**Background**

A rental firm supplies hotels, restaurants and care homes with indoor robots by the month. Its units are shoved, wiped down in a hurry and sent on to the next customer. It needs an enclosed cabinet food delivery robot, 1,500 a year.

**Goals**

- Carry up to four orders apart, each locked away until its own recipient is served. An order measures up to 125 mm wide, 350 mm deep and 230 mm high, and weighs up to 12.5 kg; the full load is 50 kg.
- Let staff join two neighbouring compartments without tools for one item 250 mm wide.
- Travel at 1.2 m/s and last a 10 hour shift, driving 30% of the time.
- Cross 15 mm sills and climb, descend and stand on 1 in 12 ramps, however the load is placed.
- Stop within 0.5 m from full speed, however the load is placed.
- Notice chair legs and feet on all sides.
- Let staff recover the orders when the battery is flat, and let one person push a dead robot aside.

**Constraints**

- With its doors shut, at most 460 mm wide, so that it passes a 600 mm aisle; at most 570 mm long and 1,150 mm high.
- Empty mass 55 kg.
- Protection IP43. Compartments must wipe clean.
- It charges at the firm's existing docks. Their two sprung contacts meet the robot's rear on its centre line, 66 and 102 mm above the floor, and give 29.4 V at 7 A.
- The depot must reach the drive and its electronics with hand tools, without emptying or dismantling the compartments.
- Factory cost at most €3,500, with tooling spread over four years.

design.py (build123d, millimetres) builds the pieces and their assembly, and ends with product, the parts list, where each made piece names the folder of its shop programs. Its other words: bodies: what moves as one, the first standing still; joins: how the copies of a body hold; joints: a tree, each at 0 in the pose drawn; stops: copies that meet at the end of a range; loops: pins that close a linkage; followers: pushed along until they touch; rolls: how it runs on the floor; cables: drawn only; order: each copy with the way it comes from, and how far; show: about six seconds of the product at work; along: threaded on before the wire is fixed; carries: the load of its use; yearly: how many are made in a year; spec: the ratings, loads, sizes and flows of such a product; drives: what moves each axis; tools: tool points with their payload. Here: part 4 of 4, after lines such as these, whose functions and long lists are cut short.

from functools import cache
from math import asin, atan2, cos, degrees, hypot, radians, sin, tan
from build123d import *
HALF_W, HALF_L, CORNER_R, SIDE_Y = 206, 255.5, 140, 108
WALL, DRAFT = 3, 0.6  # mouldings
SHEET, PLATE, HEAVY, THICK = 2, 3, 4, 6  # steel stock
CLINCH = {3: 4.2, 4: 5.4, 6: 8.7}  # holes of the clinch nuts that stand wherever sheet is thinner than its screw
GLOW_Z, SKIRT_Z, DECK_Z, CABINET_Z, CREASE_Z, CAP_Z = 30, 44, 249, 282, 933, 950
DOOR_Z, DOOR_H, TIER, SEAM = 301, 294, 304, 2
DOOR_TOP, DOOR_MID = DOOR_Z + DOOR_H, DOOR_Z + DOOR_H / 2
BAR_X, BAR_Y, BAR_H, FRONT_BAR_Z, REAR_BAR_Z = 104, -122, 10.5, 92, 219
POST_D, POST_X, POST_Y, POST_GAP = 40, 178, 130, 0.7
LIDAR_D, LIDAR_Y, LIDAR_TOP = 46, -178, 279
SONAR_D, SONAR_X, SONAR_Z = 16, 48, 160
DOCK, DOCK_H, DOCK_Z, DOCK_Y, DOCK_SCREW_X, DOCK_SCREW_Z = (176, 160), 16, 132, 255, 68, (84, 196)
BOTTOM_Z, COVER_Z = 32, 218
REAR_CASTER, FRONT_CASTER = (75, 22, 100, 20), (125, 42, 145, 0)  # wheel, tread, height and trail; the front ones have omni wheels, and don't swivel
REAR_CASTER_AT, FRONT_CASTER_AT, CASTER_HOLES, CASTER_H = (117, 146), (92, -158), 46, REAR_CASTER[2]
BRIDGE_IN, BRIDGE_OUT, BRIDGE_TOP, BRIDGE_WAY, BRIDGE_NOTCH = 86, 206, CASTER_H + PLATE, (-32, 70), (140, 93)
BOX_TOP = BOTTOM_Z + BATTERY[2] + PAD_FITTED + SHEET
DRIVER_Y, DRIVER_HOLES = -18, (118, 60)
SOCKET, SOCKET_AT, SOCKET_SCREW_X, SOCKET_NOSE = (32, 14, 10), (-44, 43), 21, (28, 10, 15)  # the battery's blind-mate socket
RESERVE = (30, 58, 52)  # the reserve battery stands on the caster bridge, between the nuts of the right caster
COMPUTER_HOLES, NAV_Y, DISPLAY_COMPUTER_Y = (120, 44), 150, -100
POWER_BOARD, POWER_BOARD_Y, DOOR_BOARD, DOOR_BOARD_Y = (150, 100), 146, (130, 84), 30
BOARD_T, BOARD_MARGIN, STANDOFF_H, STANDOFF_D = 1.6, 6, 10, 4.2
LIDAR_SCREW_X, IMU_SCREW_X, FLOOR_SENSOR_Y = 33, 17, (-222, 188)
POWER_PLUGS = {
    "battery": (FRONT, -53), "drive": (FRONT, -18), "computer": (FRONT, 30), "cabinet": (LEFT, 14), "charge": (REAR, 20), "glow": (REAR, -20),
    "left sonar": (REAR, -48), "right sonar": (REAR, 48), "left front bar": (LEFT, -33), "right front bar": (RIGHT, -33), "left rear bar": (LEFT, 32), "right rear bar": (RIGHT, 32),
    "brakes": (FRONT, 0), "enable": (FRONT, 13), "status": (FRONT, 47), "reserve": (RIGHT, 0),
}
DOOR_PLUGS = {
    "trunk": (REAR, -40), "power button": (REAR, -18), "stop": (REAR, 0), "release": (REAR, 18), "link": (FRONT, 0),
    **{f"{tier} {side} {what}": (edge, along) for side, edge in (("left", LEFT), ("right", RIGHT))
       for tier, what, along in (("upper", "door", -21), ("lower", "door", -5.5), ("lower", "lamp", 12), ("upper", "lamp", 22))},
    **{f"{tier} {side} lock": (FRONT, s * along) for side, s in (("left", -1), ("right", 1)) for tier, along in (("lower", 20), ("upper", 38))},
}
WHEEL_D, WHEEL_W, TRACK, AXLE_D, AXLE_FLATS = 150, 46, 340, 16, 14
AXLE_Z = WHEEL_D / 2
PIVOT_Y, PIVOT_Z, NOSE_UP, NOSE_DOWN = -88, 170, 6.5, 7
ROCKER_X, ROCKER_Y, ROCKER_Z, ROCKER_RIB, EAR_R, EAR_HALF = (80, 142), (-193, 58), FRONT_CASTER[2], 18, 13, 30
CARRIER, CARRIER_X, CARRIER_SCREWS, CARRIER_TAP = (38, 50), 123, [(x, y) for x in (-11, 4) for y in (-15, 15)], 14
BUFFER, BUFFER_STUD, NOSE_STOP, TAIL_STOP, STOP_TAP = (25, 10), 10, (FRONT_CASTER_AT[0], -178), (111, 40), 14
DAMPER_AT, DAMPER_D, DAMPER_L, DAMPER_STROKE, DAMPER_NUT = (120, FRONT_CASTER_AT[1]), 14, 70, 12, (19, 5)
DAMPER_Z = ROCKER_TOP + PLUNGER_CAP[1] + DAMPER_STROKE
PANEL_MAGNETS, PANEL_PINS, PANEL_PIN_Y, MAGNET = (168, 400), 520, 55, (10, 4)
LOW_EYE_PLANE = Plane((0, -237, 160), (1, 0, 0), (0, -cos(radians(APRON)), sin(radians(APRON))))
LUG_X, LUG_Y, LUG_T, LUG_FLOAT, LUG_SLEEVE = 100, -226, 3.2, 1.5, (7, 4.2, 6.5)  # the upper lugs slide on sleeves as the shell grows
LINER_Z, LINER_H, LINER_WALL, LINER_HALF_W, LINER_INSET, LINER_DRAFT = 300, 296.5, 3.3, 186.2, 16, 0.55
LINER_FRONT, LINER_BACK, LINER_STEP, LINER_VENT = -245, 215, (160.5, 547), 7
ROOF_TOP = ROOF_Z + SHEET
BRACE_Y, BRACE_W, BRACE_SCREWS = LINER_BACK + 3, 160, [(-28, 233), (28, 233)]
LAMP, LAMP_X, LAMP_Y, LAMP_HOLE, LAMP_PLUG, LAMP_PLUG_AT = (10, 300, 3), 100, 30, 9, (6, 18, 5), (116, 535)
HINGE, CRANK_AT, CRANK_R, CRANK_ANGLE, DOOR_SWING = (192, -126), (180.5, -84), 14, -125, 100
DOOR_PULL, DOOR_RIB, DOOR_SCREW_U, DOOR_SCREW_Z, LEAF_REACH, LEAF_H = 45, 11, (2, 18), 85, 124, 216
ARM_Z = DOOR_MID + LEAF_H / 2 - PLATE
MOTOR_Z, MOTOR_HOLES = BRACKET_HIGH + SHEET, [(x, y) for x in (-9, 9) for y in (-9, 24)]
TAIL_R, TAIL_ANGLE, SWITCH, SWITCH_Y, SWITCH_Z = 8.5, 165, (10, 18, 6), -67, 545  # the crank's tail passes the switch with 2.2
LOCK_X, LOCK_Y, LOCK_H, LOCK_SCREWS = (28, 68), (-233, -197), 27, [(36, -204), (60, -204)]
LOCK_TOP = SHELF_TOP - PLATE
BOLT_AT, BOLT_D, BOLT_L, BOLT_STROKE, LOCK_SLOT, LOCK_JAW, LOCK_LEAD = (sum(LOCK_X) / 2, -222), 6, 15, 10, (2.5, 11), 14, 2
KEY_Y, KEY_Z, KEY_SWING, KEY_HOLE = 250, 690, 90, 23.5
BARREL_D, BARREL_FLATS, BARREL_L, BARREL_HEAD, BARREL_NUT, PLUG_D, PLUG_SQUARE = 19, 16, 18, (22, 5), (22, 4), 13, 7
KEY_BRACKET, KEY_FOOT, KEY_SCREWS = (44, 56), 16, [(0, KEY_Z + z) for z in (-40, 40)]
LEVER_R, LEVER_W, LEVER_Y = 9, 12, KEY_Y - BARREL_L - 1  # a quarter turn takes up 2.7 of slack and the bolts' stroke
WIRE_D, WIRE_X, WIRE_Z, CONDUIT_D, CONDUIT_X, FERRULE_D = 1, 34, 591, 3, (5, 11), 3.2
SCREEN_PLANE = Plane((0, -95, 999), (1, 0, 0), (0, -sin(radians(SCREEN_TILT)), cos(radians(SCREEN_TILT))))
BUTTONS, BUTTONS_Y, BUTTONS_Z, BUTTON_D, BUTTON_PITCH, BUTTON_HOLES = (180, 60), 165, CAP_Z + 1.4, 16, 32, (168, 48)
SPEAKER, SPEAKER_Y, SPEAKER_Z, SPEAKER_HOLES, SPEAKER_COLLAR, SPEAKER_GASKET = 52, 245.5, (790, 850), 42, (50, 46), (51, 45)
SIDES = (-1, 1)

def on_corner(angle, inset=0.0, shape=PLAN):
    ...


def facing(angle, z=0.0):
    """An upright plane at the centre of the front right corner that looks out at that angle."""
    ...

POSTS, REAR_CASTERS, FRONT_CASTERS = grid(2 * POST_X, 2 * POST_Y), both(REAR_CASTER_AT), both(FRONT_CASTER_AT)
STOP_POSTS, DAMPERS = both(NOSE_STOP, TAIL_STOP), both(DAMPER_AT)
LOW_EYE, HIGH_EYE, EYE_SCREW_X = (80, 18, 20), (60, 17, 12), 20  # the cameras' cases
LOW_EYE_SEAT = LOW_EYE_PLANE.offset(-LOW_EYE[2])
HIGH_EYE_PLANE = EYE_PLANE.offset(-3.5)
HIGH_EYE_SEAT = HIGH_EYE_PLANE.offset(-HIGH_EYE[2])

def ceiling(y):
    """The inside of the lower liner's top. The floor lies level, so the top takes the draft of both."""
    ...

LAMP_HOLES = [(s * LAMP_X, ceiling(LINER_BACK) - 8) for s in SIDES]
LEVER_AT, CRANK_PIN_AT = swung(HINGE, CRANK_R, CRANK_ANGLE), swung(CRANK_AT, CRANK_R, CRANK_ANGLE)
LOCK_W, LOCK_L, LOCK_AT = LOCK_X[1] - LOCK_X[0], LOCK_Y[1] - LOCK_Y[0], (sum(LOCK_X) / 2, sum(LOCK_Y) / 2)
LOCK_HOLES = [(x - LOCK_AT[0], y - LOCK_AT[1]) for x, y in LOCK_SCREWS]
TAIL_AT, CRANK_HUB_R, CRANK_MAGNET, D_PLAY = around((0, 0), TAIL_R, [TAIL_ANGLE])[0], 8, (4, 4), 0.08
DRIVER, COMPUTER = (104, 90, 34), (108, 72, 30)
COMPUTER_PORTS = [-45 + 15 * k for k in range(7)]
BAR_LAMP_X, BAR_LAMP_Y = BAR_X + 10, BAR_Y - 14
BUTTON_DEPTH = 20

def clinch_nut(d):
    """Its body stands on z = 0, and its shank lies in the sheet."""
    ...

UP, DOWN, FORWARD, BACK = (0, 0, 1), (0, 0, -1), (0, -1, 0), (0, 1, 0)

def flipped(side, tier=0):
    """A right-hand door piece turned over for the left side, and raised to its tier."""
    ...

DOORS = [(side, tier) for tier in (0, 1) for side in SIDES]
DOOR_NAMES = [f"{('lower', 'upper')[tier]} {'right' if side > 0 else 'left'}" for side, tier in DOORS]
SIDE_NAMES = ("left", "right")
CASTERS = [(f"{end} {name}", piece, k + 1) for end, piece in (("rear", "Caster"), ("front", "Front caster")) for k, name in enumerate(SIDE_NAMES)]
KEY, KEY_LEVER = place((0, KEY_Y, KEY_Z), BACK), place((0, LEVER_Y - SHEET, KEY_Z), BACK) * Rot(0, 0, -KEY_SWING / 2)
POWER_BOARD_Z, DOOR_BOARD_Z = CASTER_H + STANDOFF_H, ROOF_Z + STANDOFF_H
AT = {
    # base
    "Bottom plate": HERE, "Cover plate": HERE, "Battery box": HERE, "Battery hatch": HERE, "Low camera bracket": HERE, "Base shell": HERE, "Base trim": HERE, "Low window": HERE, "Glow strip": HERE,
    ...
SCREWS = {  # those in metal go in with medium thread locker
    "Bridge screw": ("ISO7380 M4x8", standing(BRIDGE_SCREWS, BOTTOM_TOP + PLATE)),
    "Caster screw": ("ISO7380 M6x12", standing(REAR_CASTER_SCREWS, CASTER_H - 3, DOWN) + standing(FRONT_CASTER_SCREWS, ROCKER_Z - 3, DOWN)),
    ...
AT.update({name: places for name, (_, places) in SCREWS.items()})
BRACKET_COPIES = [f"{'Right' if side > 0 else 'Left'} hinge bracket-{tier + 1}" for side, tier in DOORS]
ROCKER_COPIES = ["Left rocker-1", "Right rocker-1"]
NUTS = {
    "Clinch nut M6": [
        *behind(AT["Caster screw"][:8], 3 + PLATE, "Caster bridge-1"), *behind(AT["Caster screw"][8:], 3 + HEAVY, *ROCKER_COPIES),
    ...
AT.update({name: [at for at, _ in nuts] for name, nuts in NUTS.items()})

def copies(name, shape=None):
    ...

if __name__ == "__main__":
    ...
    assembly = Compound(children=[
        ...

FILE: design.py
        *copies("Lug screw"),  # Lug screw
        *copies("Floor screw"),  # Floor screw
        *copies("Roof screw"),  # Roof screw
        *copies("Liner screw"),  # Liner screw
        *copies("Rear screw"),  # Rear screw
        *copies("Cap screw"),  # Cap screw
        *copies("Head screw"),  # Head screw
        *copies("Rim screw"),  # Rim screw
        *copies("Button panel screw"),  # Button panel screw
        *copies("Speaker screw"),  # Speaker screw
        *copies("Key bracket screw"),  # Key bracket screw
        *copies("Key lever screw"),  # Key lever screw
        *copies("Clinch nut M6", clinch_nut(6)),  # Clinch nut M6
        *copies("Clinch nut M4", clinch_nut(4)),  # Clinch nut M4
        *copies("Clinch nut M3", clinch_nut(3)),  # Clinch nut M3
    ])


# ================================================================ The product
def of(name, *numbers):
    """Names of a piece's copies: those numbered, or all."""
    return [f"{name}-{k}" for k in numbers or range(1, len(AT[name]) + 1)]


def share(name, k, parts):
    """The k-th of so many equal shares of a piece's copies."""
    size = len(AT[name]) // parts
    return of(name)[k * size:(k + 1) * size]


def where(copy):
    name, number = copy.rsplit("-", 1)
    return Plane(AT[name][int(number) - 1])


def put(names, way=None, travel=100):
    return {"put": names, **({"from": list(way), "travel": travel} if way else {})}


def along_axis(names, travel=25, sign=1):
    """Steps that bring copies in along their own axes."""
    ways = {}
    for name in names:
        ways.setdefault(tuple(round(sign * v, 6) for v in where(name).z_dir), []).append(name)
    return [put(group, way, travel) for way, group in ways.items()]


def group(name, steps, way, travel):
    return [{"group": name, "steps": steps}, put([f"@{name}"], way, travel)]


def with_nuts(sheet):
    """Steps that lay a sheet down and press its clinch nuts in."""
    return [put([sheet]), *along_axis([nut for nut, host in NUT_SHEETS.items() if host == sheet], 8)]


def pairs(these, those, how):
    return [[a, b, how] for a, b in zip(these, those * len(these) if len(those) == 1 else those)]


def made(material, finish, *names):
    return {name: {"folder": name.lower().replace(" ", "_"), "material": material, "finish": finish} for name in names}


def bought(name, finish, grams, **more):
    return {"bought": name, "finish": finish, "grams": grams, **more}


def tapped(d, pitch, ends, male=False):
    return [{"male": male, "d": d, "pitch": pitch, "from": list(a), "to": list(b)} for a, b in ends]

WHITE, BLACK, SILVER = "#f3f4f6 plastic", "black plastic", "#b9bdc4 paint"
HUB_MOTOR = "brushless hub motor 150 x 46, 24 V 150 W, 5 N m rated, 13 N m peak, with spring-applied brake of 10 N m, 1024-line encoder, Hall sensors, thermistor"
GEARMOTOR = "DC motor with self-locking worm gear 46 x 32, 24 V 4 W, 600:1, 8 rpm, 1.2 N m rated, 2.2 N m peak, 8 mm shaft, overload clutch at 2.5 N m"
DOOR_LOCK = "solenoid bolt lock 24 V 6 W, 10 mm stroke, spring-closed, holds 1000 N, with a switch that closes when the bolt is through the striker, and a pull wire that draws it by hand"
CASTER = "swivel castor {} x {}, {} high, polyurethane, 50 kg".format(*REAR_CASTER)
OMNI_CASTER = "fixed castor with double-row omni wheel {} x {}, {} high, polyurethane rollers, 65 kg".format(*FRONT_CASTER)
DAMPER = "hydraulic shock absorber M14 x 1.5, 12 mm stroke, 65 N, with a return spring of 20 N"
KEY_LOCK = "cam lock 19 mm with shutter, quarter turn, whose key comes out only when it is shut"
BUTTON_THREAD = tapped(BUTTON_D, 1, [((0, 0, 0), (0, 0, -12))], male=True)

PIECES = {
    **made("ABS", WHITE, "Base shell", "Front shell", "Rear shell", "Side panel", "Lower door", "Upper left door", "Upper right door", "Cap", "Head", "Liner", "Divider"),
    **made("ABS", SILVER, "Screen rim"),
    **made("ABS V0", BLACK, "Contact carrier"),
    **made("acrylic", "#0a6cf5 plastic", "Light bar"),
    **made("acrylic", BLACK, "Low window", "High window"),
    **made("acetal (POM)", BLACK, "Hinge bush"),
    **made("foam", "dark grey foam", "Panel gasket", "Rim gasket"),
    **made("aluminium 5052-H32", "aluminium", "Base trim", "Lower door trim", "Upper left trim", "Upper right trim", "Button panel"),
    **made("aluminium 6061-T6", "aluminium", "Wheel carrier", "Shelf rail", "Lock packer"),
    **made("aluminium 6061-T6", "#0c0c0e paint", "Post"),
    **made("aluminium 5052-H32", "dark grey paint", "Roof plate"),
    **made("aluminium 6063-T6", "aluminium", "Floor rail", "Divider guide", "Divider nose"),
    **made("mild steel S235", "dark grey paint", "Bottom plate", "Cover plate"),
    **made("steel DC01", "dark grey paint", "Caster bridge", "Battery box", "Battery hatch", "Shelf", "Shelf doubler", "Left side frame", "Right side frame", "Rear brace"),
    **made("steel DC01", "light grey paint", "Floor plate"),
    **made("steel DC01", "zinc steel", "Low camera bracket", "High camera bracket", "Key bracket", "Key lever"),
    **made("mild steel S235", "zinc steel", "Axle clamp", "Left hinge bracket", "Right hinge bracket", "Hinge leaf", "Striker", "Pivot hanger"),
    **made("structural steel S355", "zinc steel", "Left rocker", "Right rocker"),
    **made("stainless steel 304", "stainless steel", "Crank"),
    **made("free-cutting steel 11SMnPb30", "zinc steel", "Pillar", "Front pillar", "Stop post", "Tail post"),
    **made("stainless steel 303", "stainless steel", "Hinge pin", "Link pin", "Crank pin"),
    **made("hardened shaft steel", "steel", "Pivot shaft"),
    **made("phosphor bronze", "bronze", "Link"),
    **made("brass C360", "nickel", "Contact bush"),
    **made("brass C260", "nickel", "Contact"),
    **made("FR4", "green", "Power board", "Door board"),
    "Hub motor axle": bought(HUB_MOTOR, "steel", 1900), "Hub motor shell": bought(HUB_MOTOR, "dark grey paint", 950), "Hub motor tyre": bought(HUB_MOTOR, "black rubber", 350),
    "Caster plate": bought(CASTER, "zinc steel", 140), "Caster fork": bought(CASTER, "zinc steel", 160), "Caster wheel": bought(CASTER, "dark grey plastic", 110),
    "Front caster fork": bought(OMNI_CASTER, "zinc steel", 310), "Front caster wheel": bought(OMNI_CASTER, "dark grey plastic", 360),
    "Damper": bought(DAMPER, "blackened steel", 58, threads=tapped(DAMPER_D, 1.5, [((0, 0, 0), (0, 0, DAMPER_L))], male=True)), "Damper plunger": bought(DAMPER, "steel", 5),
    "Damper nut": bought("lock nut M14 x 1.5", "blackened steel", 6, threads=tapped(DAMPER_D, 1.5, [((0, 0, 0), (0, 0, DAMPER_NUT[1]))])),
    "Key lock": bought(KEY_LOCK, "chrome", 24, threads=tapped(BARREL_D, 1, [((0, 0, 0), (0, 0, -BARREL_L))], male=True)),
    "Key plug": bought(KEY_LOCK, "chrome", 18, threads=tapped(5, 0.8, [((0, 0, LEVER_Y - KEY_Y + 0.2 - SHEET), (0, 0, LEVER_Y - KEY_Y + 8))])),
    "Key nut": bought("panel nut M19 x 1", "nickel", 4, threads=tapped(BARREL_D, 1, [((0, 0, 0), (0, 0, BARREL_NUT[1]))])),
    "Pivot bush": bought("oil-impregnated bronze flanged bush 12 x 16 x 10", "bronze", 8, material="sintered bronze"),
    "Door lock": bought(DOOR_LOCK, "zinc steel", 110, threads=tapped(4, 0.7, [((x, y, 0), (x, y, -8.5)) for x, y in LOCK_HOLES])), "Lock bolt": bought(DOOR_LOCK, "stainless steel", 3),
    "Gearmotor": bought(GEARMOTOR, "zinc steel", 150, threads=tapped(3, 0.5, [((x, y, 0), (x, y, 7)) for x, y in MOTOR_HOLES])),
    "Gearmotor shaft": bought(GEARMOTOR, "steel", 15),
    "Battery": bought("lithium battery pack 7S6P, 24 V 15 Ah, 30 A, IP66, with protection board, gauge, thermistor and blind-mate plug", "#1f4fa8 plastic", 2900),
    "Battery pad": bought("self-adhesive foam pad 100 x 44 x 10", "black foam", 4, material="foam"),
    "Reserve battery": bought("lithium reserve pack 7S1P, 24 V 0.7 Ah, 2 A, IP66, with protection board and adhesive base", "#1f4fa8 plastic", 170),
    "Battery socket": bought("floating blind-mate battery connector, 2 x 40 A and 4 signal pins", BLACK, 14),
    "Wheel driver": bought("two-channel brushless servo driver 24 V, 2 x 10 A rated, 2 x 25 A peak, CAN, with a hardware enable input", "black paint", 430),
    "Navigation computer": bought("navigation computer, 4 cores, 4 GB, 12 V 12 W, in a finned case", "aluminium", 320),
    "Display computer": bought("display computer, 4 cores, 2 GB, radios and amplifier, 12 V 8 W, in a finned case", "aluminium", 300),
    "Lidar": bought("360 degree lidar sensor, 40 m, 5 V 2 W", BLACK, 130),
    "Inertial unit": bought("six-axis inertial sensor, 5 V 0.2 W", BLACK, 12),
    "Low camera": bought("depth camera 72 x 50 degrees, USB 5 V 2 W", BLACK, 45, threads=tapped(3, 0.5, [((s * EYE_SCREW_X, 0, -LOW_EYE[2]), (s * EYE_SCREW_X, 0, 6 - LOW_EYE[2])) for s in SIDES])),
    "High camera": bought("slim depth camera 72 x 50 degrees, USB 5 V 2 W", BLACK, 25, threads=tapped(3, 0.5, [((s * EYE_SCREW_X, 0, -HIGH_EYE[2]), (s * EYE_SCREW_X, 0, 6 - HIGH_EYE[2])) for s in SIDES])),
    "Sonar": bought("sealed ultrasonic sensor 16 mm, 5 V 0.1 W", WHITE, 8),
    "Floor sensor": bought("infrared distance sensor, 10 to 200 mm, 5 V 0.1 W", BLACK, 6),
    "Glow strip": bought("side-bending LED strip in silicone, 12 V 4 W", "#22d8ff plastic", 220, material="silicone"),
    "Bar lamp": bought("self-adhesive LED strip 5 x 130, blue, 12 V 0.3 W", WHITE, 2),
    "Bay lamp": bought("self-adhesive LED strip 10 x 300, white, 12 V 1.5 W", WHITE, 9),
    "Lamp plug": bought("two-way inline connector on an adhesive base", WHITE, 1),
    "Ring terminal": bought("crimp ring terminal M3, 2.5 mm2", "nickel", 1, material="copper"),
    "Carrier mesh": bought("self-adhesive vent mesh 104 x 28, 0.5 mm openings", BLACK, 1), "Rear mesh": bought("self-adhesive vent mesh 124 x 22, 0.5 mm openings", BLACK, 1),
    "Lug sleeve": bought("steel spacer {} x {} x {}".format(*LUG_SLEEVE), "zinc steel", 1),
    "Door seal": bought("self-adhesive foam strip 7 x 7", "dark grey foam", 2, material="foam"),
    "Shell pad": bought("self-adhesive interlocking fastener 50 x 11, 4 thick when closed", BLACK, 1),
    "Door switch": bought("Hall position switch, 5 V 5 mA, with a three-wire lead", BLACK, 3),
    "Screen": bought("10.1 inch touch display 1280 x 800 with cover glass, 12 V 4 W", "#050507 plastic", 480),
    "Speaker": bought("splash-proof speaker 52 mm, 8 ohm 15 W, with push-on tabs", BLACK, 95),
    "Speaker mesh": bought("self-adhesive water-repellent acoustic mesh, 51 mm", BLACK, 1),
    "Speaker gasket": bought("self-adhesive foam ring 51 x 45 x 2", "black foam", 1, material="foam"),
    "Antenna": bought("self-adhesive flexible antenna", BLACK, 2),
    "Stop button": bought("latching emergency stop switch 16 mm, two break contacts, IP65, 24 V 3 A", "#d0201a plastic", 22, threads=BUTTON_THREAD),
    "Push button": bought("latching push button switch 16 mm, IP65, 24 V 3 A", "stainless steel", 14, threads=BUTTON_THREAD),
    "Release button": bought("momentary push button switch 16 mm, spring return, IP65, 24 V 3 A", "stainless steel", 14, threads=BUTTON_THREAD),
    "Debug port": bought("sealed USB-C panel socket 16 mm, IP67", BLACK, 9, threads=BUTTON_THREAD),
    "Colour camera": bought("fisheye colour camera 215 degrees, 16 mm barrel, IP65, USB 5 V 1 W", BLACK, 18, threads=BUTTON_THREAD),
    "Panel nut": bought("panel nut M16 x 1", "nickel", 2, threads=tapped(BUTTON_D, 1, [((0, 0, 0), (0, 0, 3))])),
    "Grommet": bought("slit sleeve grommet for a 17 mm hole", "black rubber", 1, material="rubber NBR"),
    "Buffer": bought("rubber buffer 25 x 10 on an M6 x 10 stud", "black rubber", 14, material="rubber NR", threads=tapped(6, 1, [((0, 0, 0), (0, 0, BUFFER_STUD))], male=True)),
    "Standoff": {"bought": f"STANDOFF M3x{STANDOFF_H}"}, "Cap insert": {"bought": "INSERT M4x6"}, "Contact nut": {"bought": "ISO4032 M3"}, "Wave washer": {"bought": "DIN137 M3"},
    **{f"Clinch nut M{d}": {"bought": f"CLINCH M{d}"} for d in CLINCH},
    "Hinge clip": {"bought": "DIN6799 4"}, "Link clip": {"bought": "DIN6799 3.2"},
    "Panel magnet": {"bought": "MAGNET {}x{}".format(*MAGNET)}, "Crank magnet": {"bought": "MAGNET {}x{}".format(*CRANK_MAGNET)},
    **{name: {"bought": size} for name, (size, _) in SCREWS.items()},
}

DOOR_COPIES = of("Lower door") + of("Upper left door") + of("Upper right door")
TRIM_COPIES = of("Lower door trim") + of("Upper left trim") + of("Upper right trim")
NUT_SHEETS = {f"{name}-{k}": sheet for name, nuts in NUTS.items() for k, (_, sheet) in enumerate(nuts, 1)}

bodies, joints, loops, stops, followers, drives = {"frame": ["Bottom plate-1"]}, [], [], [], [], []
for k, (side, name) in enumerate(zip(SIDES, SIDE_NAMES)):
    n, rocker = k + 1, ROCKER_COPIES[k]
    bodies[f"{name} rocker"] = [
        rocker, *[nut for nut, sheet in NUT_SHEETS.items() if sheet == rocker], *share("Caster screw", 2 + k, 4),
        *[c for piece in ("Pivot bush", "Wheel carrier", "Rocker screw", "Axle clamp", "Clamp screw", "Hub motor axle", "Front caster fork") for c in share(piece, k, 2)]]
    bodies[f"{name} wheel"] = of("Hub motor shell", n) + of("Hub motor tyre", n)
    joints.append({"name": f"{name} suspension", "type": "hinge", "on": "frame", "moves": f"{name} rocker", "at": [side * sum(ROCKER_X) / 2, PIVOT_Y, PIVOT_Z], "axis": [-1, 0, 0], "range": [-NOSE_DOWN, NOSE_UP]})
    joints.append({"name": f"{name} wheel", "type": "hinge", "on": f"{name} rocker", "moves": f"{name} wheel", "at": [side * TRACK / 2, 0, AXLE_Z], "axis": [1, 0, 0]})
    stops += [{"joint": f"{name} suspension", "at": at, "between": [rocker, buffer]} for at, buffer in zip((NOSE_UP, -NOSE_DOWN), share("Buffer", k, 2))]
    drives.append({"joint": f"{name} wheel", "by": [f"Hub motor axle-{n}", f"Hub motor shell-{n}"], "rated": 5, "peak": 13, "speed": 917, "brake": True})
    bodies[f"{name} plunger"] = of("Damper plunger", n)
    joints.append({"name": f"{name} damper", "type": "slide", "on": "frame", "moves": f"{name} plunger", "at": [*DAMPERS[k], DAMPER_Z], "axis": UP, "range": [0, DAMPER_STROKE]})
    stops += [{"joint": f"{name} damper", "at": at, "between": [f"Damper plunger-{n}", f"Damper-{n}"]} for at in (0, DAMPER_STROKE)]
    followers.append({"joint": f"{name} damper", "between": [f"Damper plunger-{n}", rocker], "toward": -1})
    bodies[f"rear {name} fork"] = of("Caster fork", n)
    joints.append({"name": f"rear {name} swivel", "type": "hinge", "on": "frame", "moves": f"rear {name} fork", "at": [*REAR_CASTERS[k], CASTER_H - 12], "axis": UP})
    for end, piece, carrier in (("rear", "Caster", f"rear {name} fork"), ("front", "Front caster", f"{name} rocker")):
        bodies[f"{end} {name} caster"] = of(f"{piece} wheel", n)
        joints.append({"name": f"{end} {name} caster", "type": "hinge", "on": carrier, "moves": f"{end} {name} caster", "at": list(where(f"{piece} wheel-{n}").origin), "axis": [1, 0, 0]})
bodies["release key"] = ["Key plug-1", "Key lever-1", "Key lever screw-1"]
joints.append({"name": "release key", "type": "hinge", "on": "frame", "moves": "release key", "at": [0, KEY_Y, KEY_Z], "axis": BACK, "range": [0, KEY_SWING], "holds_by": ["Key lock-1", "Key plug-1"]})
stops += [{"joint": "release key", "at": at, "between": ["Key plug-1", "Key lock-1"]} for at in (0, KEY_SWING)]
for k, ((side, tier), name) in enumerate(zip(DOORS, DOOR_NAMES)):
    n, axis = k + 1, [0, 0, side]
    point = lambda p, z=ARM_Z: [side * p[0], p[1], z + tier * TIER]
    bodies[f"{name} door"] = [DOOR_COPIES[k], TRIM_COPIES[k], f"Link clip-{2 * n - 1}"] + [c for piece in ("Hinge leaf", "Door screw", "Hinge pin", "Hinge clip", "Link pin", "Striker", "Striker screw") for c in share(piece, k, 4)]
    bodies[f"{name} crank"] = [f"{piece}-{n}" for piece in ("Crank", "Gearmotor shaft", "Set screw", "Crank magnet", "Crank pin")] + [f"Link clip-{2 * n}"]
    bodies[f"{name} link"], bodies[f"{name} bolt"], drawn = of("Link", n), of("Lock bolt", n), {f"{name} bolt": BOLT_STROKE}
    joints.append({"name": f"{name} bolt", "type": "slide", "on": "frame", "moves": f"{name} bolt", "at": point(BOLT_AT, LOCK_TOP - LOCK_H / 2), "axis": UP, "range": [0, BOLT_STROKE]})
    stops += [{"joint": f"{name} bolt", "at": at, "between": [f"Lock bolt-{n}", f"Door lock-{n}"]} for at in (0, BOLT_STROKE)]
    drives.append({"joint": f"{name} bolt", "by": [f"Door lock-{n}", f"Lock bolt-{n}"], "rated": 3, "peak": 8, "speed": 100})
    joints.append({"name": f"{name} door", "type": "hinge", "on": "frame", "moves": f"{name} door", "at": point(HINGE, DOOR_MID), "axis": axis, "range": [0, DOOR_SWING], "after": drawn})
    joints.append({"name": f"{name} door drive", "type": "hinge", "on": "frame", "moves": f"{name} crank", "at": point(CRANK_AT, MOTOR_Z), "axis": axis, "range": [0, DOOR_SWING], "after": drawn})
    joints.append({"name": f"{name} link", "type": "hinge", "on": f"{name} crank", "moves": f"{name} link", "at": point(CRANK_PIN_AT), "axis": axis})
    loops.append({"between": [f"{name} link", f"{name} door"], "at": point(LEVER_AT), "axis": axis})
    drives.append({"joint": f"{name} door drive", "by": [f"Gearmotor-{n}", f"Gearmotor shaft-{n}"], "rated": 1.2, "peak": 2.2, "speed": 45})
for tier, name in enumerate(("lower", "upper")):
    bodies[f"{name} divider"] = of("Divider", tier + 1) + of("Divider nose", tier + 1)
    joints.append({"name": f"{name} divider", "type": "slide", "on": "frame", "moves": f"{name} divider", "at": [0, 0, DOOR_MID + tier * TIER], "axis": FORWARD, "range": [0, 450],
                   "comes_out": True, "after": {f"{name} {side} {joint}": to for joint, to in (("bolt", BOLT_STROKE), ("door drive", DOOR_SWING)) for side in SIDE_NAMES}})
    stops.append({"joint": f"{name} divider", "at": 0, "between": [f"Divider-{tier + 1}", f"Liner-{tier + 1}"]})


def each(names, times):
    return [name for name in names for _ in range(times)]


joins = [
    ["Shelf doubler-1", "Shelf-1", "weld"],  # spot welds, 40 apart
    *pairs(of("Pivot bush"), each(ROCKER_COPIES, 2), "press"),
    *pairs(of("Grommet"), each(of("Post", 2, 4), 2) + ["Caster bridge-1"], "press"),
    *pairs(of("Hinge bush"), each(BRACKET_COPIES, 2), "press"),
    # nuts and standoffs clinch themselves into the sheet, and the inserts are set with heat
    *[[nut, sheet, "press"] for nut, sheet in NUT_SHEETS.items()],
    *pairs(of("Standoff"), each(["Caster bridge-1", "Roof plate-1"], 4), "press"),
    *pairs(of("Cap insert"), ["Cap-1"], "press"),
    *pairs(of("Crank magnet"), of("Crank"), "glue"),
    *pairs(of("Divider nose"), of("Divider"), "glue"),
    *pairs(of("Panel magnet"), each(of("Side panel"), 4), "glue"),
    *pairs(of("Panel magnet"), each(["Left side frame-1", "Right side frame-1"], 4), "magnet"),
    # these are held by acrylic tape or their own adhesive back, whose thickness is left out
    *pairs(TRIM_COPIES, DOOR_COPIES, "glue"),
    *pairs(of("Base trim") + of("Low window") + of("Light bar"), ["Base shell-1"], "glue"),
    *pairs(of("Sonar") + of("Carrier mesh"), ["Contact carrier-1"], "glue"),
    *pairs(of("Shelf rail"), ["Shelf-1"], "glue"), ["Rear mesh-1", "Rear shell-1", "glue"],
    *pairs(of("Bar lamp"), of("Light bar"), "glue"),
    *[j for piece in ("Divider guide", "Bay lamp", "Lamp plug") for j in pairs(of(piece), each(of("Liner"), 2), "glue")],
    *pairs(of("Door seal"), each(of("Liner"), 4), "glue"),
    *pairs(of("Antenna"), ["Cap-1"], "glue"), *pairs(of("Speaker mesh"), of("Speaker"), "glue"), *pairs(of("Speaker gasket"), of("Speaker mesh"), "glue"),
    ["Reserve battery-1", "Caster bridge-1", "glue"], ["Glow strip-1", "Bottom plate-1", "glue"], ["Battery pad-1", "Battery-1", "glue"], ["High window-1", "Front shell-1", "glue"], ["Screen-1", "Screen rim-1", "glue"],
    # one half of each pad sticks to the shell and one to the frame, and the halves can be peeled apart
    *pairs(of("Shell pad"), ["Front shell-1"], "glue"), *pairs(of("Shell pad"), each(["Left side frame-1", "Right side frame-1"], 2), "glue"),
]

order = [put(["Bottom plate-1"]), put(of("Floor sensor") + of("Front pillar"), UP, 30), *along_axis(share("Sensor screw", 1, 2) + of("Pillar screw", 5, 6, 7))]
steps = [*with_nuts("Caster bridge-1"), *along_axis(of("Grommet", 5)), put(share("Standoff", 0, 2), DOWN, 90), put(of("Pillar"), UP, 20), *along_axis(of("Pillar screw", 1, 2, 3, 4), 90)]
for k in (0, 1):
    steps += [put([f"Caster {part}-{k + 1}" for part in ("plate", "fork", "wheel")], DOWN, 90), *along_axis(share("Caster screw", k, 4), 110)]
order += [
    *group("caster set", steps, UP, 120), *along_axis(of("Bridge screw"), 80),
    *group("box", [*with_nuts("Battery box-1"), put(["Battery socket-1"], UP, 30), *along_axis(of("Socket screw"))], UP, 200), *along_axis(of("Box screw")),
    put(["Wheel driver-1", "Power board-1", "Reserve battery-1"], UP, 130), *along_axis(of("Driver screw") + share("Board screw", 0, 2), 130),
]
steps = [
    put(["Cover plate-1"]), put(["Navigation computer-1", *of("Stop post"), *of("Tail post")], DOWN, 20), *along_axis(share("Computer screw", 0, 2) + of("Stop screw"), 45), put(of("Buffer"), DOWN, 20),
    *[put(of("Damper", n) + of("Damper plunger", n), DOWN, 30) for n in (1, 2)], *along_axis(of("Damper nut"), 75),
    *group("low eye", [put(["Low camera bracket-1"]), put(["Low camera-1"], LOW_EYE_SEAT.z_dir, 30), *along_axis(share("Camera screw", 0, 2))], DOWN, 30),
    *along_axis(share("Camera bracket screw", 0, 2), 90)]
for k, side in enumerate(SIDES):  # a rocker is built on the bench, with its wheels, its leads and its pivot
    hangers = [s for hanger, way in zip(share("Pivot hanger", k, 2), SIDES) for s in group(hanger.lower(), with_nuts(hanger), (side * way, 0, 0), 30)]
    steps += group(f"{SIDE_NAMES[k]} rocker set", [
        *with_nuts(ROCKER_COPIES[k]), *along_axis(share("Pivot bush", k, 2)), put(of("Wheel carrier", k + 1), DOWN, 20), *along_axis(share("Rocker screw", k, 2), 70),
        put([f"Front caster {part}-{k + 1}" for part in ("fork", "wheel")], DOWN, 20), *along_axis(share("Caster screw", 2 + k, 4), 155),
        put(of("Pivot shaft", k + 1), (side, 0, 0), 80), *hangers, *along_axis(share("Pivot screw", k, 2)),
        put([f"Hub motor {part}-{k + 1}" for part in ("axle", "shell", "tyre")], DOWN, 90), put(of("Axle clamp", k + 1), DOWN, 70), *along_axis(share("Clamp screw", k, 2), 90)], DOWN, 90)
    steps += along_axis(share("Hanger screw", k, 2))
order += [
    *group("deck", steps, UP, 230), *along_axis(share("Pillar screw", 1, 2), 30),
    put(["Lidar-1", "Inertial unit-1"], UP, 30), *along_axis(share("Sensor screw", 0, 2), 70), put(["Glow strip-1"], DOWN, 60),
    *group("base skin", [
        put(["Base shell-1"]), put(["Base trim-1", "Low window-1", *of("Light bar", 1, 2)], FORWARD, 150), put(of("Light bar", 3, 4), BACK, 150),
        *[{"put": [name], "path": [[-30 if k in (0, 2) else 30, 30 if k < 2 else -30, 0], [0, 0, -220]]} for k, name in enumerate(of("Bar lamp"))]], UP, 260),
    *along_axis(of("Deck screw"), 60),
    # the posts belong to the cabinet, which lifts off whole once their foot screws are out
    *group("floor", [
        *with_nuts("Floor plate-1"), put(of("Post"), DOWN, 20), *along_axis(share("Post screw", 1, 2)), *along_axis(of("Grommet", 1, 2, 3, 4)), put(of("Floor rail"), UP, 30), *along_axis(of("Rail screw"), 40)], UP, 70),
    *along_axis(share("Post screw", 0, 2), 240),
]
for k, side in enumerate(SIDES):
    steps = [put([f"{SIDE_NAMES[k].title()} side frame-1"]), put(share("Shell pad", k, 2), (side, 0, 0), 15)]
    for d in (k, k + 2):
        steps += group(f"{DOOR_NAMES[d]} drive", [
            *with_nuts(BRACKET_COPIES[d]), *[{"put": [name], "path": [list(where(name).z_dir * 10), [0, -40, 0]]} for name in share("Hinge bush", d, 4)],
            put([f"Gearmotor-{d + 1}", f"Gearmotor shaft-{d + 1}"], UP, 30), *along_axis(share("Motor screw", d, 4)),
            put(share("Door switch", d, 4), (-side, 0, 0), 40), *along_axis(share("Switch screw", d, 4), 40),
            *group(f"{DOOR_NAMES[d]} crank set", [
                put(of("Crank", d + 1)), put(of("Crank magnet", d + 1), UP, 15), put(of("Crank pin", d + 1), UP, 20), put(of("Link", d + 1), DOWN, 15),
                put(of("Link clip", 2 * d + 2), (-side, 0, 0), 20)], DOWN, 30),
            *along_axis(of("Set screw", d + 1), 40), put(of("Hinge leaf", d + 1), FORWARD, 60),
            *[{"put": [pin], "path": [list(where(pin).z_dir * 20), [0, -110, 0]]} for pin in share("Hinge pin", d, 4) + of("Link pin", d + 1)],
            *[{"put": [clip], "path": [list(where(clip).x_dir * -7), [0, -110, 0]]} for clip in share("Hinge clip", d, 4) + of("Link clip", 2 * d + 1)]], (-side, 0, 0), 60)
        steps += along_axis(share("Bracket screw", d, 4))
    order += group(f"{SIDE_NAMES[k]} wall", steps, (side, 0, 0), 80) + along_axis(share("Frame screw", 3 * k, 6))
lock_steps = [put(of("Door lock", n) + of("Lock bolt", n), DOWN, 30) for n in range(1, 5)]
order += group("middle", [put(["Shelf-1"]), put(["Shelf doubler-1"], UP, 30), *with_nuts("Shelf-1")[1:], put(of("Shelf rail"), UP, 30), *lock_steps[:2], *along_axis(of("Lower lock screw"))], FORWARD, 520)
order += along_axis(share("Frame screw", 1, 6) + share("Frame screw", 4, 6))
order += group("roof", [
    *with_nuts("Roof plate-1"), put(share("Standoff", 1, 2), DOWN, 20), put(["Door board-1", "Display computer-1"], UP, 40), *along_axis(share("Board screw", 1, 2) + share("Computer screw", 1, 2), 40),
    put(of("Lock packer"), DOWN, 20), *lock_steps[2:], *along_axis(of("Upper lock screw")),
    *group("high eye", [put(["High camera bracket-1"]), put(["High camera-1"], HIGH_EYE_SEAT.z_dir, 30), *along_axis(share("Camera screw", 1, 2), 40)], UP, 40),
    *along_axis(share("Camera bracket screw", 1, 2), 40)], UP, 60)
order += along_axis(share("Frame screw", 2, 6) + share("Frame screw", 5, 6))
order += group("front skin", [put(["Front shell-1"]), put(["High window-1"], FORWARD, 30)], FORWARD, 400)
order += [put(of("Lug sleeve"), UP, 30), *along_axis(of("Floor screw", 1, 2) + of("Lug screw"), 30)]
order += group("top", [
    put(["Cap-1"]), *along_axis(of("Cap insert")), put(of("Antenna"), DOWN, 50), put(["Panel gasket-1"], UP, 20),
    *group("buttons", [put(["Button panel-1"]), put(of("Debug port") + of("Push button") + of("Stop button") + of("Release button") + of("Colour camera"), UP, 30), *along_axis(of("Panel nut"), 30)], UP, 40),
    *along_axis(of("Button panel screw")),
    *group("head", [put(["Head-1"]), put(["Rim gasket-1"], SCREEN_PLANE.z_dir, 30), put(["Screen rim-1"], SCREEN_PLANE.z_dir, 30), *along_axis(of("Rim screw"), 70), put(["Screen-1"], SCREEN_PLANE.z_dir, 30)], UP, 40),
    *along_axis(of("Head screw"), 60)], UP, 60)
order += [{"put": share("Cap screw", k, 2), "path": [[0, 0, -25], [-side * 70, 0, 0], [0, 460, 0]]} for k, side in enumerate(SIDES)]
for k, (side, _) in enumerate(DOORS):  # a door comes straight onto its leaf, with the bolt drawn, and is screwed on from inside
    outward = Plane(flipped(side) * facing(DOOR_PULL).location).z_dir
    steps = [put([DOOR_COPIES[k]]), put([TRIM_COPIES[k]], outward, 30), put(of("Striker", k + 1), -outward, 60), *along_axis(share("Striker screw", k, 4), 60)]
    order += [{"group": f"{DOOR_NAMES[k]} skin", "steps": steps}, {**put([f"@{DOOR_NAMES[k]} skin"], outward, 120), "aside": {f"Lock bolt-{k + 1}": [0, 0, BOLT_STROKE]}}]
    order += along_axis(share("Door screw", k, 4), 60)
for k in (0, 1):
    order += group(f"tier {k + 1}", [
        put(of("Liner", k + 1)), {"put": share("Divider guide", k, 2)[:1], "path": [[0, 0, 15], [0, -480, 0]]},
        {"put": share("Divider guide", k, 2)[1:] + share("Bay lamp", k, 2), "path": [[0, 0, -15], [0, -480, 0]]},
        put(of("Divider", k + 1), FORWARD, 480), put(of("Divider nose", k + 1) + share("Door seal", k, 2), FORWARD, 60), put(share("Lamp plug", k, 2), BACK, 20)], BACK, 520)
order += [
    *group("back", with_nuts("Rear brace-1"), BACK, 60), *along_axis(of("Floor screw", 3, 4) + of("Roof screw"), 15), *along_axis(of("Liner screw"), 50),
    *group("release", [
        put(["Key bracket-1"]), put(["Key lock-1", "Key plug-1"], BACK, 30), put(["Key nut-1"], FORWARD, 40), put(["Key lever-1"], FORWARD, 20), *along_axis(of("Key lever screw"))], BACK, 40),
    *along_axis(of("Key bracket screw"), 40),
    *group("rear skin", [
        put(["Rear shell-1"]), put(["Rear mesh-1"], FORWARD, 150),
        *[s for n in (1, 2) for s in group(f"speaker {n}", [put(of("Speaker", n)), put(of("Speaker mesh", n), BACK, 10), put(of("Speaker gasket", n), BACK, 10)], FORWARD, 150)], *along_axis(of("Speaker screw"), 150)], BACK, 170),
    *along_axis(of("Rear screw"), 50),
    *[s for k, side in enumerate(SIDES) for s in group(f"{SIDE_NAMES[k]} cover", [put(of("Side panel", k + 1)), put(share("Panel magnet", k, 2), (-side, 0, 0), 15)], (side, 0, 0), 30)],
]
# the pack goes in last but for the dock face, with the robot on a stand: it is pushed up into its socket, and its hatch holds it there
order += [
    *group("pack", [put(["Battery-1"]), put(["Battery pad-1"], UP, 20)], DOWN, 160), put(["Battery hatch-1"], DOWN, 50), *along_axis(of("Hatch screw"), 50),
    *group("dock face", [
        put(["Contact carrier-1"]), put(of("Contact") + of("Sonar"), BACK, 30), put(of("Contact bush") + of("Carrier mesh"), FORWARD, 50), *along_axis(of("Contact screw")),
        *[put(of(piece), FORWARD, 50) for piece in ("Ring terminal", "Wave washer", "Contact nut")]], BACK, 70),
    *along_axis(of("Carrier screw"), 60),
]

# ================================================================ Wiring
# Rails
#   battery 24 V (29.4 V full), 30 A fuse: from the pack's socket; the contacts charge it with 7 A through a 10 A fuse and two diodes, so they are dead off the dock
#   drive 24 V, 22 A peak: behind the stop relay on the power board; the watchdog switches on a fused precharge, and the relay 0.4 s later, so the rail is dead while either is off
#   cabinet 24 V, 4 A: behind a 7.5 A fuse, by the power trunk to the door board; its door bridges and locks hang behind the stop button
#   12 V, 3 A, twice: a converter on the power board for navigation computer and base lamps, one on the door board for display computer, screen and bay lamps
#   5 V, 1 A: converter on the power board for lidar, inertial unit, floor sensors and sonars; the door board makes its own, 0.1 A
# Loads and inputs
#   hub motors, 25 A peak, with encoder, Hall sensors and thermistor: wheel driver, by the axle leads
#   wheel brakes, 0.4 A each: the power board's brake switch, by the brake leads; without current their springs hold the wheels
#   stop button: one contact feeds relay coil, brake switch and the driver's enable, by the power trunk in the left rear post; the other feeds door bridges and locks
#   navigation computer: keeps relay, brakes and enable on only by a train of pulses; it reads the stop line and the drive rail by the status lead,
#     and after a stop, with a welded relay or with a rail that doesn't rise, sends no pulses until it is reset on the screen
#   wheel release button: lifts the brakes only while it is held, by the power trunk, also with the stop pressed or the power off; meanwhile it holds relay and enable off
#   reserve battery, 0.7 Ah, 2 A fuse: the power board charges it from the battery with 0.05 A; it feeds only the brakes, through the held release button, when the pack has cut out
#   power button: enables the converters, by the power trunk
#   door motors, limited to 0.5 A: a bridge each on the door board, by the door leads; the controller reads their current and reverses a door that meets something
#   door locks, 0.25 A: a switch each on the door board, by the flat lock leads, which also report shut and bolted; the door switches report open, by the door's plug
#   lidar, inertial unit, floor sensors, low camera, battery gauge, wheel driver (CAN): ports of the navigation computer; sonars by way of the power board
#   screen, high and colour cameras, speakers, antennas, debug port, door board (RS-485): display computer, linked by the data trunk in the right rear post
#   glow strip and bar lamps: switch on the power board; bay lamps: two switches on the door board, by a plug on each liner's back
RED, GREY = "#c0281e rubber", "grey rubber"


def cable(d, *corners, finish="black rubber", carried=None, riding=3):
    """A cable on straights between these corners, bent at 3.2 diameters; so many of its first points may ride on another body."""
    points = [Vector(c) for c in corners]
    ways = [(b - a).normalized() for a, b in zip(points, points[1:])]
    through = [(points[0], ways[0])]
    for corner, u, v in zip(points[1:], ways, ways[1:]):
        cut = 3.2 * d * tan(radians(u.get_angle(v)) / 2)
        through += [(corner - u * cut, u), (corner + v * cut, v)]
    through.append((points[-1], ways[-1]))
    return {"d": d, "finish": finish, "through": [[carried if carried and k < riding else "frame", [round(c, 2) for c in p], [round(c, 3) for c in u]] for k, (p, u) in enumerate(through)]}


def plug(name, lead, shift=0.0, deep=2):
    """The last two corners of a cable that ends in a board's plug."""
    size, y, z, plugs = (POWER_BOARD, POWER_BOARD_Y, POWER_BOARD_Z, POWER_PLUGS) if name in POWER_PLUGS else (DOOR_BOARD, DOOR_BOARD_Y, DOOR_BOARD_Z, DOOR_PLUGS)
    (nx, ny), along = plugs[name]
    along += shift
    at = Vector(nx * (size[0] / 2 - deep) if nx else along, y + (ny * (size[1] / 2 - deep) if ny else along), z + BOARD_T + 2.5)
    return at + Vector(nx, ny) * (lead + deep), at


def port(number, lead, upper=False, shift=0.0):
    """The last two corners of a cable that ends in a computer's port."""
    way, y, z = (1, DISPLAY_COMPUTER_Y, ROOF_TOP) if upper else (-1, NAV_Y, COVER_Z)
    at = Vector(COMPUTER_PORTS[number] + shift, y + way * 39, z + way * 14)
    return at + Vector(0, way * lead), at


def over(end, z):
    """The same end, reached from above or below at height z."""
    return (end[0].X, end[0].Y, z), *end


def trunk(side):
    """Up a rear post and on between the liners and the skin."""
    return [(side * (POST_X + 2), POST_Y, CABINET_Z + 5), (side * (POST_X + 13), POST_Y, CABINET_Z + 22), (side * (POST_X + 13), POST_Y, ROOF_TOP + 20)]


SOCKET_BACK, DRIVER_BACK = (SOCKET_AT[1] + SOCKET[1] / 2, BOX_TOP + SOCKET[2] / 2), (DRIVER_Y + 50, BOX_TOP + 15)
LEAD_ENDS = [(at * Pos(17, 0, 2.5)).position for at in AT["Ring terminal"]]

cables = [
    cable(5, *reversed(plug("computer", 22)), *port(5, 37)),
    cable(2.5, *plug("reserve", REAR_CASTER_AT[0] - (RESERVE[0] + POWER_BOARD[0]) / 2), finish=RED),
    cable(3, (SOCKET_AT[0] + 11, *SOCKET_BACK), (SOCKET_AT[0] + 11, 62, SOCKET_BACK[1]), *port(0, 49), finish=GREY),
    cable(3, (24, *DRIVER_BACK), (24, 50, DRIVER_BACK[1]), *port(4, 61), finish=GREY),
    cable(2, (17, *DRIVER_BACK), *over(plug("enable", 30), DRIVER_BACK[1]), finish=RED),
    cable(2, *reversed(plug("status", 14)), *port(6, 29, shift=4), finish=GREY),
    cable(4, (0, LIDAR_Y + 29, 231), (0, -95, 231), *port(2, 206)),
    cable(2.5, (0, -19, 227), (0, -45, 227), (-30, -45, 227), *port(1, 156), finish=GREY),
    cable(2, (0, FLOOR_SENSOR_Y[0] + 12, 41), (0, -190, 41), (0, -190, 130), (-34, -120, 190), *port(1, 201, shift=-4), finish=GREY),
    cable(2, (0, FLOOR_SENSOR_Y[1] - 12, 41), (0, 150, 41), (BRIDGE_WAY[0], 110, BRIDGE_WAY[1]), (BRIDGE_WAY[0], 68, BRIDGE_WAY[1]), *port(1, 36, shift=4), finish=GREY),
    cable(3.5, *[LOW_EYE_PLANE.from_local_coords((LOW_EYE[0] / 2 + k, 0, 6 - LOW_EYE[2])) for k in (3, 16)], (56, -180, 190), *port(6, 240, shift=-2)),
    cable(3, LEAD_ENDS[1], (-4, LEAD_ENDS[1].Y, LEAD_ENDS[1].Z), *plug("charge", 22, -2.5, 9), finish=RED),
    cable(3, LEAD_ENDS[0], (6, LEAD_ENDS[0].Y, LEAD_ENDS[0].Z), *plug("charge", 32, 2.5, 9)),
    cable(2, (-20, HALF_L - 9.5, 43), *over(plug("glow", 21), 43), finish=GREY),
    cable(7, *reversed(plug("cabinet", 20)), (-135, POST_Y, 116), (-POST_X - 2, POST_Y, 116), *trunk(-1), *over(plug("trunk", 58), ROOF_TOP + 20)[::2]),
    cable(5, *reversed(over(port(3, 19), 160)), (60, POST_Y, 160), (POST_X + 2, POST_Y, 160), *trunk(1), (90, POST_Y, 930), (90, -26, 930), *over(port(4, 35, True), 926)[::2], finish="#1f4fa8 rubber"),
    cable(4, *reversed(plug("link", 15)), *port(3, 15, True), finish=GREY),
    cable(4, *[SCREEN_PLANE.from_local_coords((-15, 40, -k)) for k in (16, 52)], *port(2, 20, True)),
    cable(3, *[HIGH_EYE_PLANE.from_local_coords((HIGH_EYE[0] / 2 + k, 0, 6 - HIGH_EYE[2])) for k in (3, 16)], (76, -190, 922), (76, -46, 922), *port(6, 15, True)),
]
for s, finish in ((-1, RED), (1, "black rubber")):
    cables.append(cable(4.5, (SOCKET_AT[0] - 6 + 3.6 * s, *SOCKET_BACK), (SOCKET_AT[0] - 6 + 3.6 * s, 67, SOCKET_BACK[1]), *plug("battery", 29, 3.6 * s, 12), finish=finish))
    cables.append(cable(4.5, (-18 - 3.6 * s, DRIVER_Y + 53, DRIVER_BACK[1]), *over(plug("drive", 29, -3.6 * s, 11), DRIVER_BACK[1]), finish=finish))
for k, name in enumerate(("power button", "stop", "release")):
    x, end = (k - 1) * BUTTON_PITCH, plug(name, 18)
    cables.append(cable(2.5, (x, BUTTONS_Y, BUTTONS_Z + SHEET - BUTTON_DEPTH), (x, BUTTONS_Y, 913), (end[0].X, 120, 913), *end, finish=RED if name == "stop" else GREY))
for s, name in zip(SIDES, SIDE_NAMES):
    bar_x, bar_y = on_corner(45, 6)
    x, axle_end = s * 2 * BUTTON_PITCH, s * (CARRIER_X - CARRIER[0] / 2)
    cables += [
        # the leads of motor and brake loop round the rocker's tail
        cable(6, (axle_end, -2, AXLE_Z), (s * 84, -2, AXLE_Z), (s * 84, 74, 95), (s * 64, 74, 168), (s * 56, DRIVER_Y + 12, 162), carried=f"{name} rocker"),
        cable(2.5, (axle_end, 4.5, AXLE_Z), (s * 94, 4.5, AXLE_Z), (s * 94, 72, 82), *over(plug("brakes", 24, 2 * s), 82), finish=RED, carried=f"{name} rocker"),
        cable(3, (s * SONAR_X, DOCK_Y - 20, SONAR_Z), (s * SONAR_X, 215, SONAR_Z), *plug(f"{name} sonar", 19), finish=GREY),
        cable(2, (s * 197.5, BAR_LAMP_Y, FRONT_BAR_Z), (s * 198, -120, FRONT_BAR_Z), (s * 198, -120, 180), (s * 198, 116, 180), *over(plug(f"{name} front bar", 25), 180), finish=GREY),
        cable(2, (s * bar_x, -bar_y, REAR_BAR_Z - 2), (s * 152, 194, 170), *over(plug(f"{name} rear bar", 25), 170), finish=GREY),
        cable(3, (x, BUTTONS_Y, BUTTONS_Z + SHEET - BUTTON_DEPTH), (x, BUTTONS_Y, 912), (s * 80, 120, 912), (s * 80, -36, 912), *port(5 if s > 0 else 0, 25, True)),
        cable(2, (s * 16, SPEAKER_Y - 20, SPEAKER_Z[s > 0]), (s * (LAMP_X - 4), LINER_BACK + 9, SPEAKER_Z[s > 0]), (s * (LAMP_X - 4), LINER_BACK + 9, 937),
              (s * 72, 80, 937), (s * 72, -18, 937), (s * 2 - 30, -18, 937), *port(1, 15, True, s * 2), finish=GREY),
        cable(1.2, (s * 165, -100, CAP_Z - WALL - 0.6), (s * 165, -100, 925), (s * COMPUTER[0] / 2, -100, 925)),
    ]
for (s, tier), name in zip(DOORS, DOOR_NAMES):
    up, riser = tier * TIER, s * (192 - 4 * tier)
    end, z = plug(f"{name} door", abs(riser) - DOOR_BOARD[0] / 2, -2), SWITCH_Z + up
    cables.append(cable(1.8, (s * 192, SWITCH_Y, z - 4), (s * 192, SWITCH_Y, z - 17), (riser, end[0].Y, z - 17), *end, finish=GREY))
    end, z = plug(f"{name} door", abs(riser) - DOOR_BOARD[0] / 2, 1.7), MOTOR_Z + up + 12.5
    cables.append(cable(2.5, (s * CRANK_AT[0], CRANK_AT[1] + 66, z), (s * CRANK_AT[0], -10, z), (riser, end[0].Y, z), *end, finish=RED))
    end, z = plug(f"{name} lock", 10 - 3 * tier), LOCK_TOP + up - 1
    way = (s * (193 - 4 * tier), -14 - 10 * tier)
    cables.append(cable(1.2, (s * LOCK_AT[0], LOCK_Y[1], z), (s * LOCK_AT[0], way[1], z), (*way, z), (*way, end[0].Z), *end, finish=GREY))
    end, hole, behind = plug(f"{name} lamp", LAMP_X + 4 * tier - DOOR_BOARD[0] / 2), LAMP_HOLES[0][1] + up, LINER_BACK + 13 - 4 * tier
    x, y, low, high = s * LAMP_PLUG_AT[0], LINER_BACK + LAMP_PLUG[2] / 2, *(LAMP_PLUG_AT[1] + up + k * LAMP_PLUG[1] / 2 for k in SIDES)
    cables.append(cable(2, (s * LAMP_X, LAMP_Y + LAMP[1] / 2, ceiling(LAMP_Y + LAMP[1] / 2) + up - 1.5), (s * LAMP_X, 186, ceiling(186) + up - 1.5), (s * LAMP_X, 204, hole),
                        (s * LAMP_X, LINER_BACK + 7, hole), (s * LAMP_X, LINER_BACK + 7, low - 10), (x, y, low - 10), (x, y, low), finish=GREY))
    cables.append(cable(2, (x, y, high), (x, y, high + 10), (end[0].X, behind, hole + 10), (end[0].X, behind, end[0].Z), *end, finish=GREY))
    # the release: a wire runs from the key's lever through a conduit to the brace, and on from there, bare and straight, over the liner to the lock
    arm, y, z = SIDES[tier], LEVER_Y - SHEET / 2, WIRE_Z + up
    x, leg = arm * CONDUIT_X[s == arm], KEY_Z + arm * (KEY_BRACKET[1] / 2 + SHEET)
    hook = [(KEY_LEVER * Pos(arm * LEVER_R, 0, h)).position for h in (SHEET, -2 * WIRE_D)]  # from its nipple behind the lever, through the hole and along the lever's front
    cables.append(cable(WIRE_D, *hook, (x, y, leg), finish="steel", carried="release key"))
    cables.append(cable(CONDUIT_D, (x, y, leg), (x, y, leg + arm * 12), (s * WIRE_X, y + 8, leg + arm * 40), (s * WIRE_X, y + 8, z), (s * WIRE_X, BRACE_Y + SHEET, z)))
    cables.append(cable(WIRE_D, (s * WIRE_X, BRACE_Y + SHEET, z), (s * WIRE_X, LOCK_Y[1], LOCK_TOP + up - 1), finish="steel"))


product = {
    "name": "Four-bay cabinet delivery robot",
    "yearly": 1500,
    "pieces": PIECES,
    "bodies": bodies,
    "joins": joins,
    "joints": joints,
    "loops": loops,
    "stops": stops,
    "followers": followers,
    "drives": drives,
    "cables": cables,
    "rolls": {"along": FORWARD, "wheels": [[f"{name} wheel", f"Hub motor tyre-{k + 1}"] for k, name in enumerate(SIDE_NAMES)] + [[f"{name} caster", f"{piece} wheel-{n}"] for name, piece, n in CASTERS]},
    "tools": [{"on": f"Liner-{k + 1}", "at": [0, 0, LINER_Z + LINER_WALL + k * TIER], "payload_kg": 25} for k in (0, 1)],
    "carries": [{"on": [liner], "newtons": 245} for liner in of("Liner")],
    "order": order,
    "show": [
        {"light": True, "move": {"roll": 500}, "seconds": 1.5},
        {"move": {f"{name} bolt": BOLT_STROKE for name in DOOR_NAMES}, "seconds": 0.2},
        {"move": {"upper right door drive": DOOR_SWING}, "seconds": 1},
        {"move": {f"{name} door drive": DOOR_SWING for name in DOOR_NAMES}, "seconds": 1.2},
        {"move": {f"{name} door drive": 0 for name in DOOR_NAMES}, "seconds": 1.3},
        {"move": {f"{name} bolt": 0 for name in DOOR_NAMES}, "seconds": 0.2},
        {"move": {"roll": 900}, "seconds": 1.2},
    ],
    # Under way it draws 88 W (electronics and lamps 42, brakes and relay 20, wheels 26); waiting, with sensors, lamps and brakes unpowered and the computers idle, 14 W.
    "spec": {"size": [2 * HALF_W, 511, 1021], "grams": 55000, "volts": 24, "watts": 36, "ip": 43, "run_hours": 10},
}
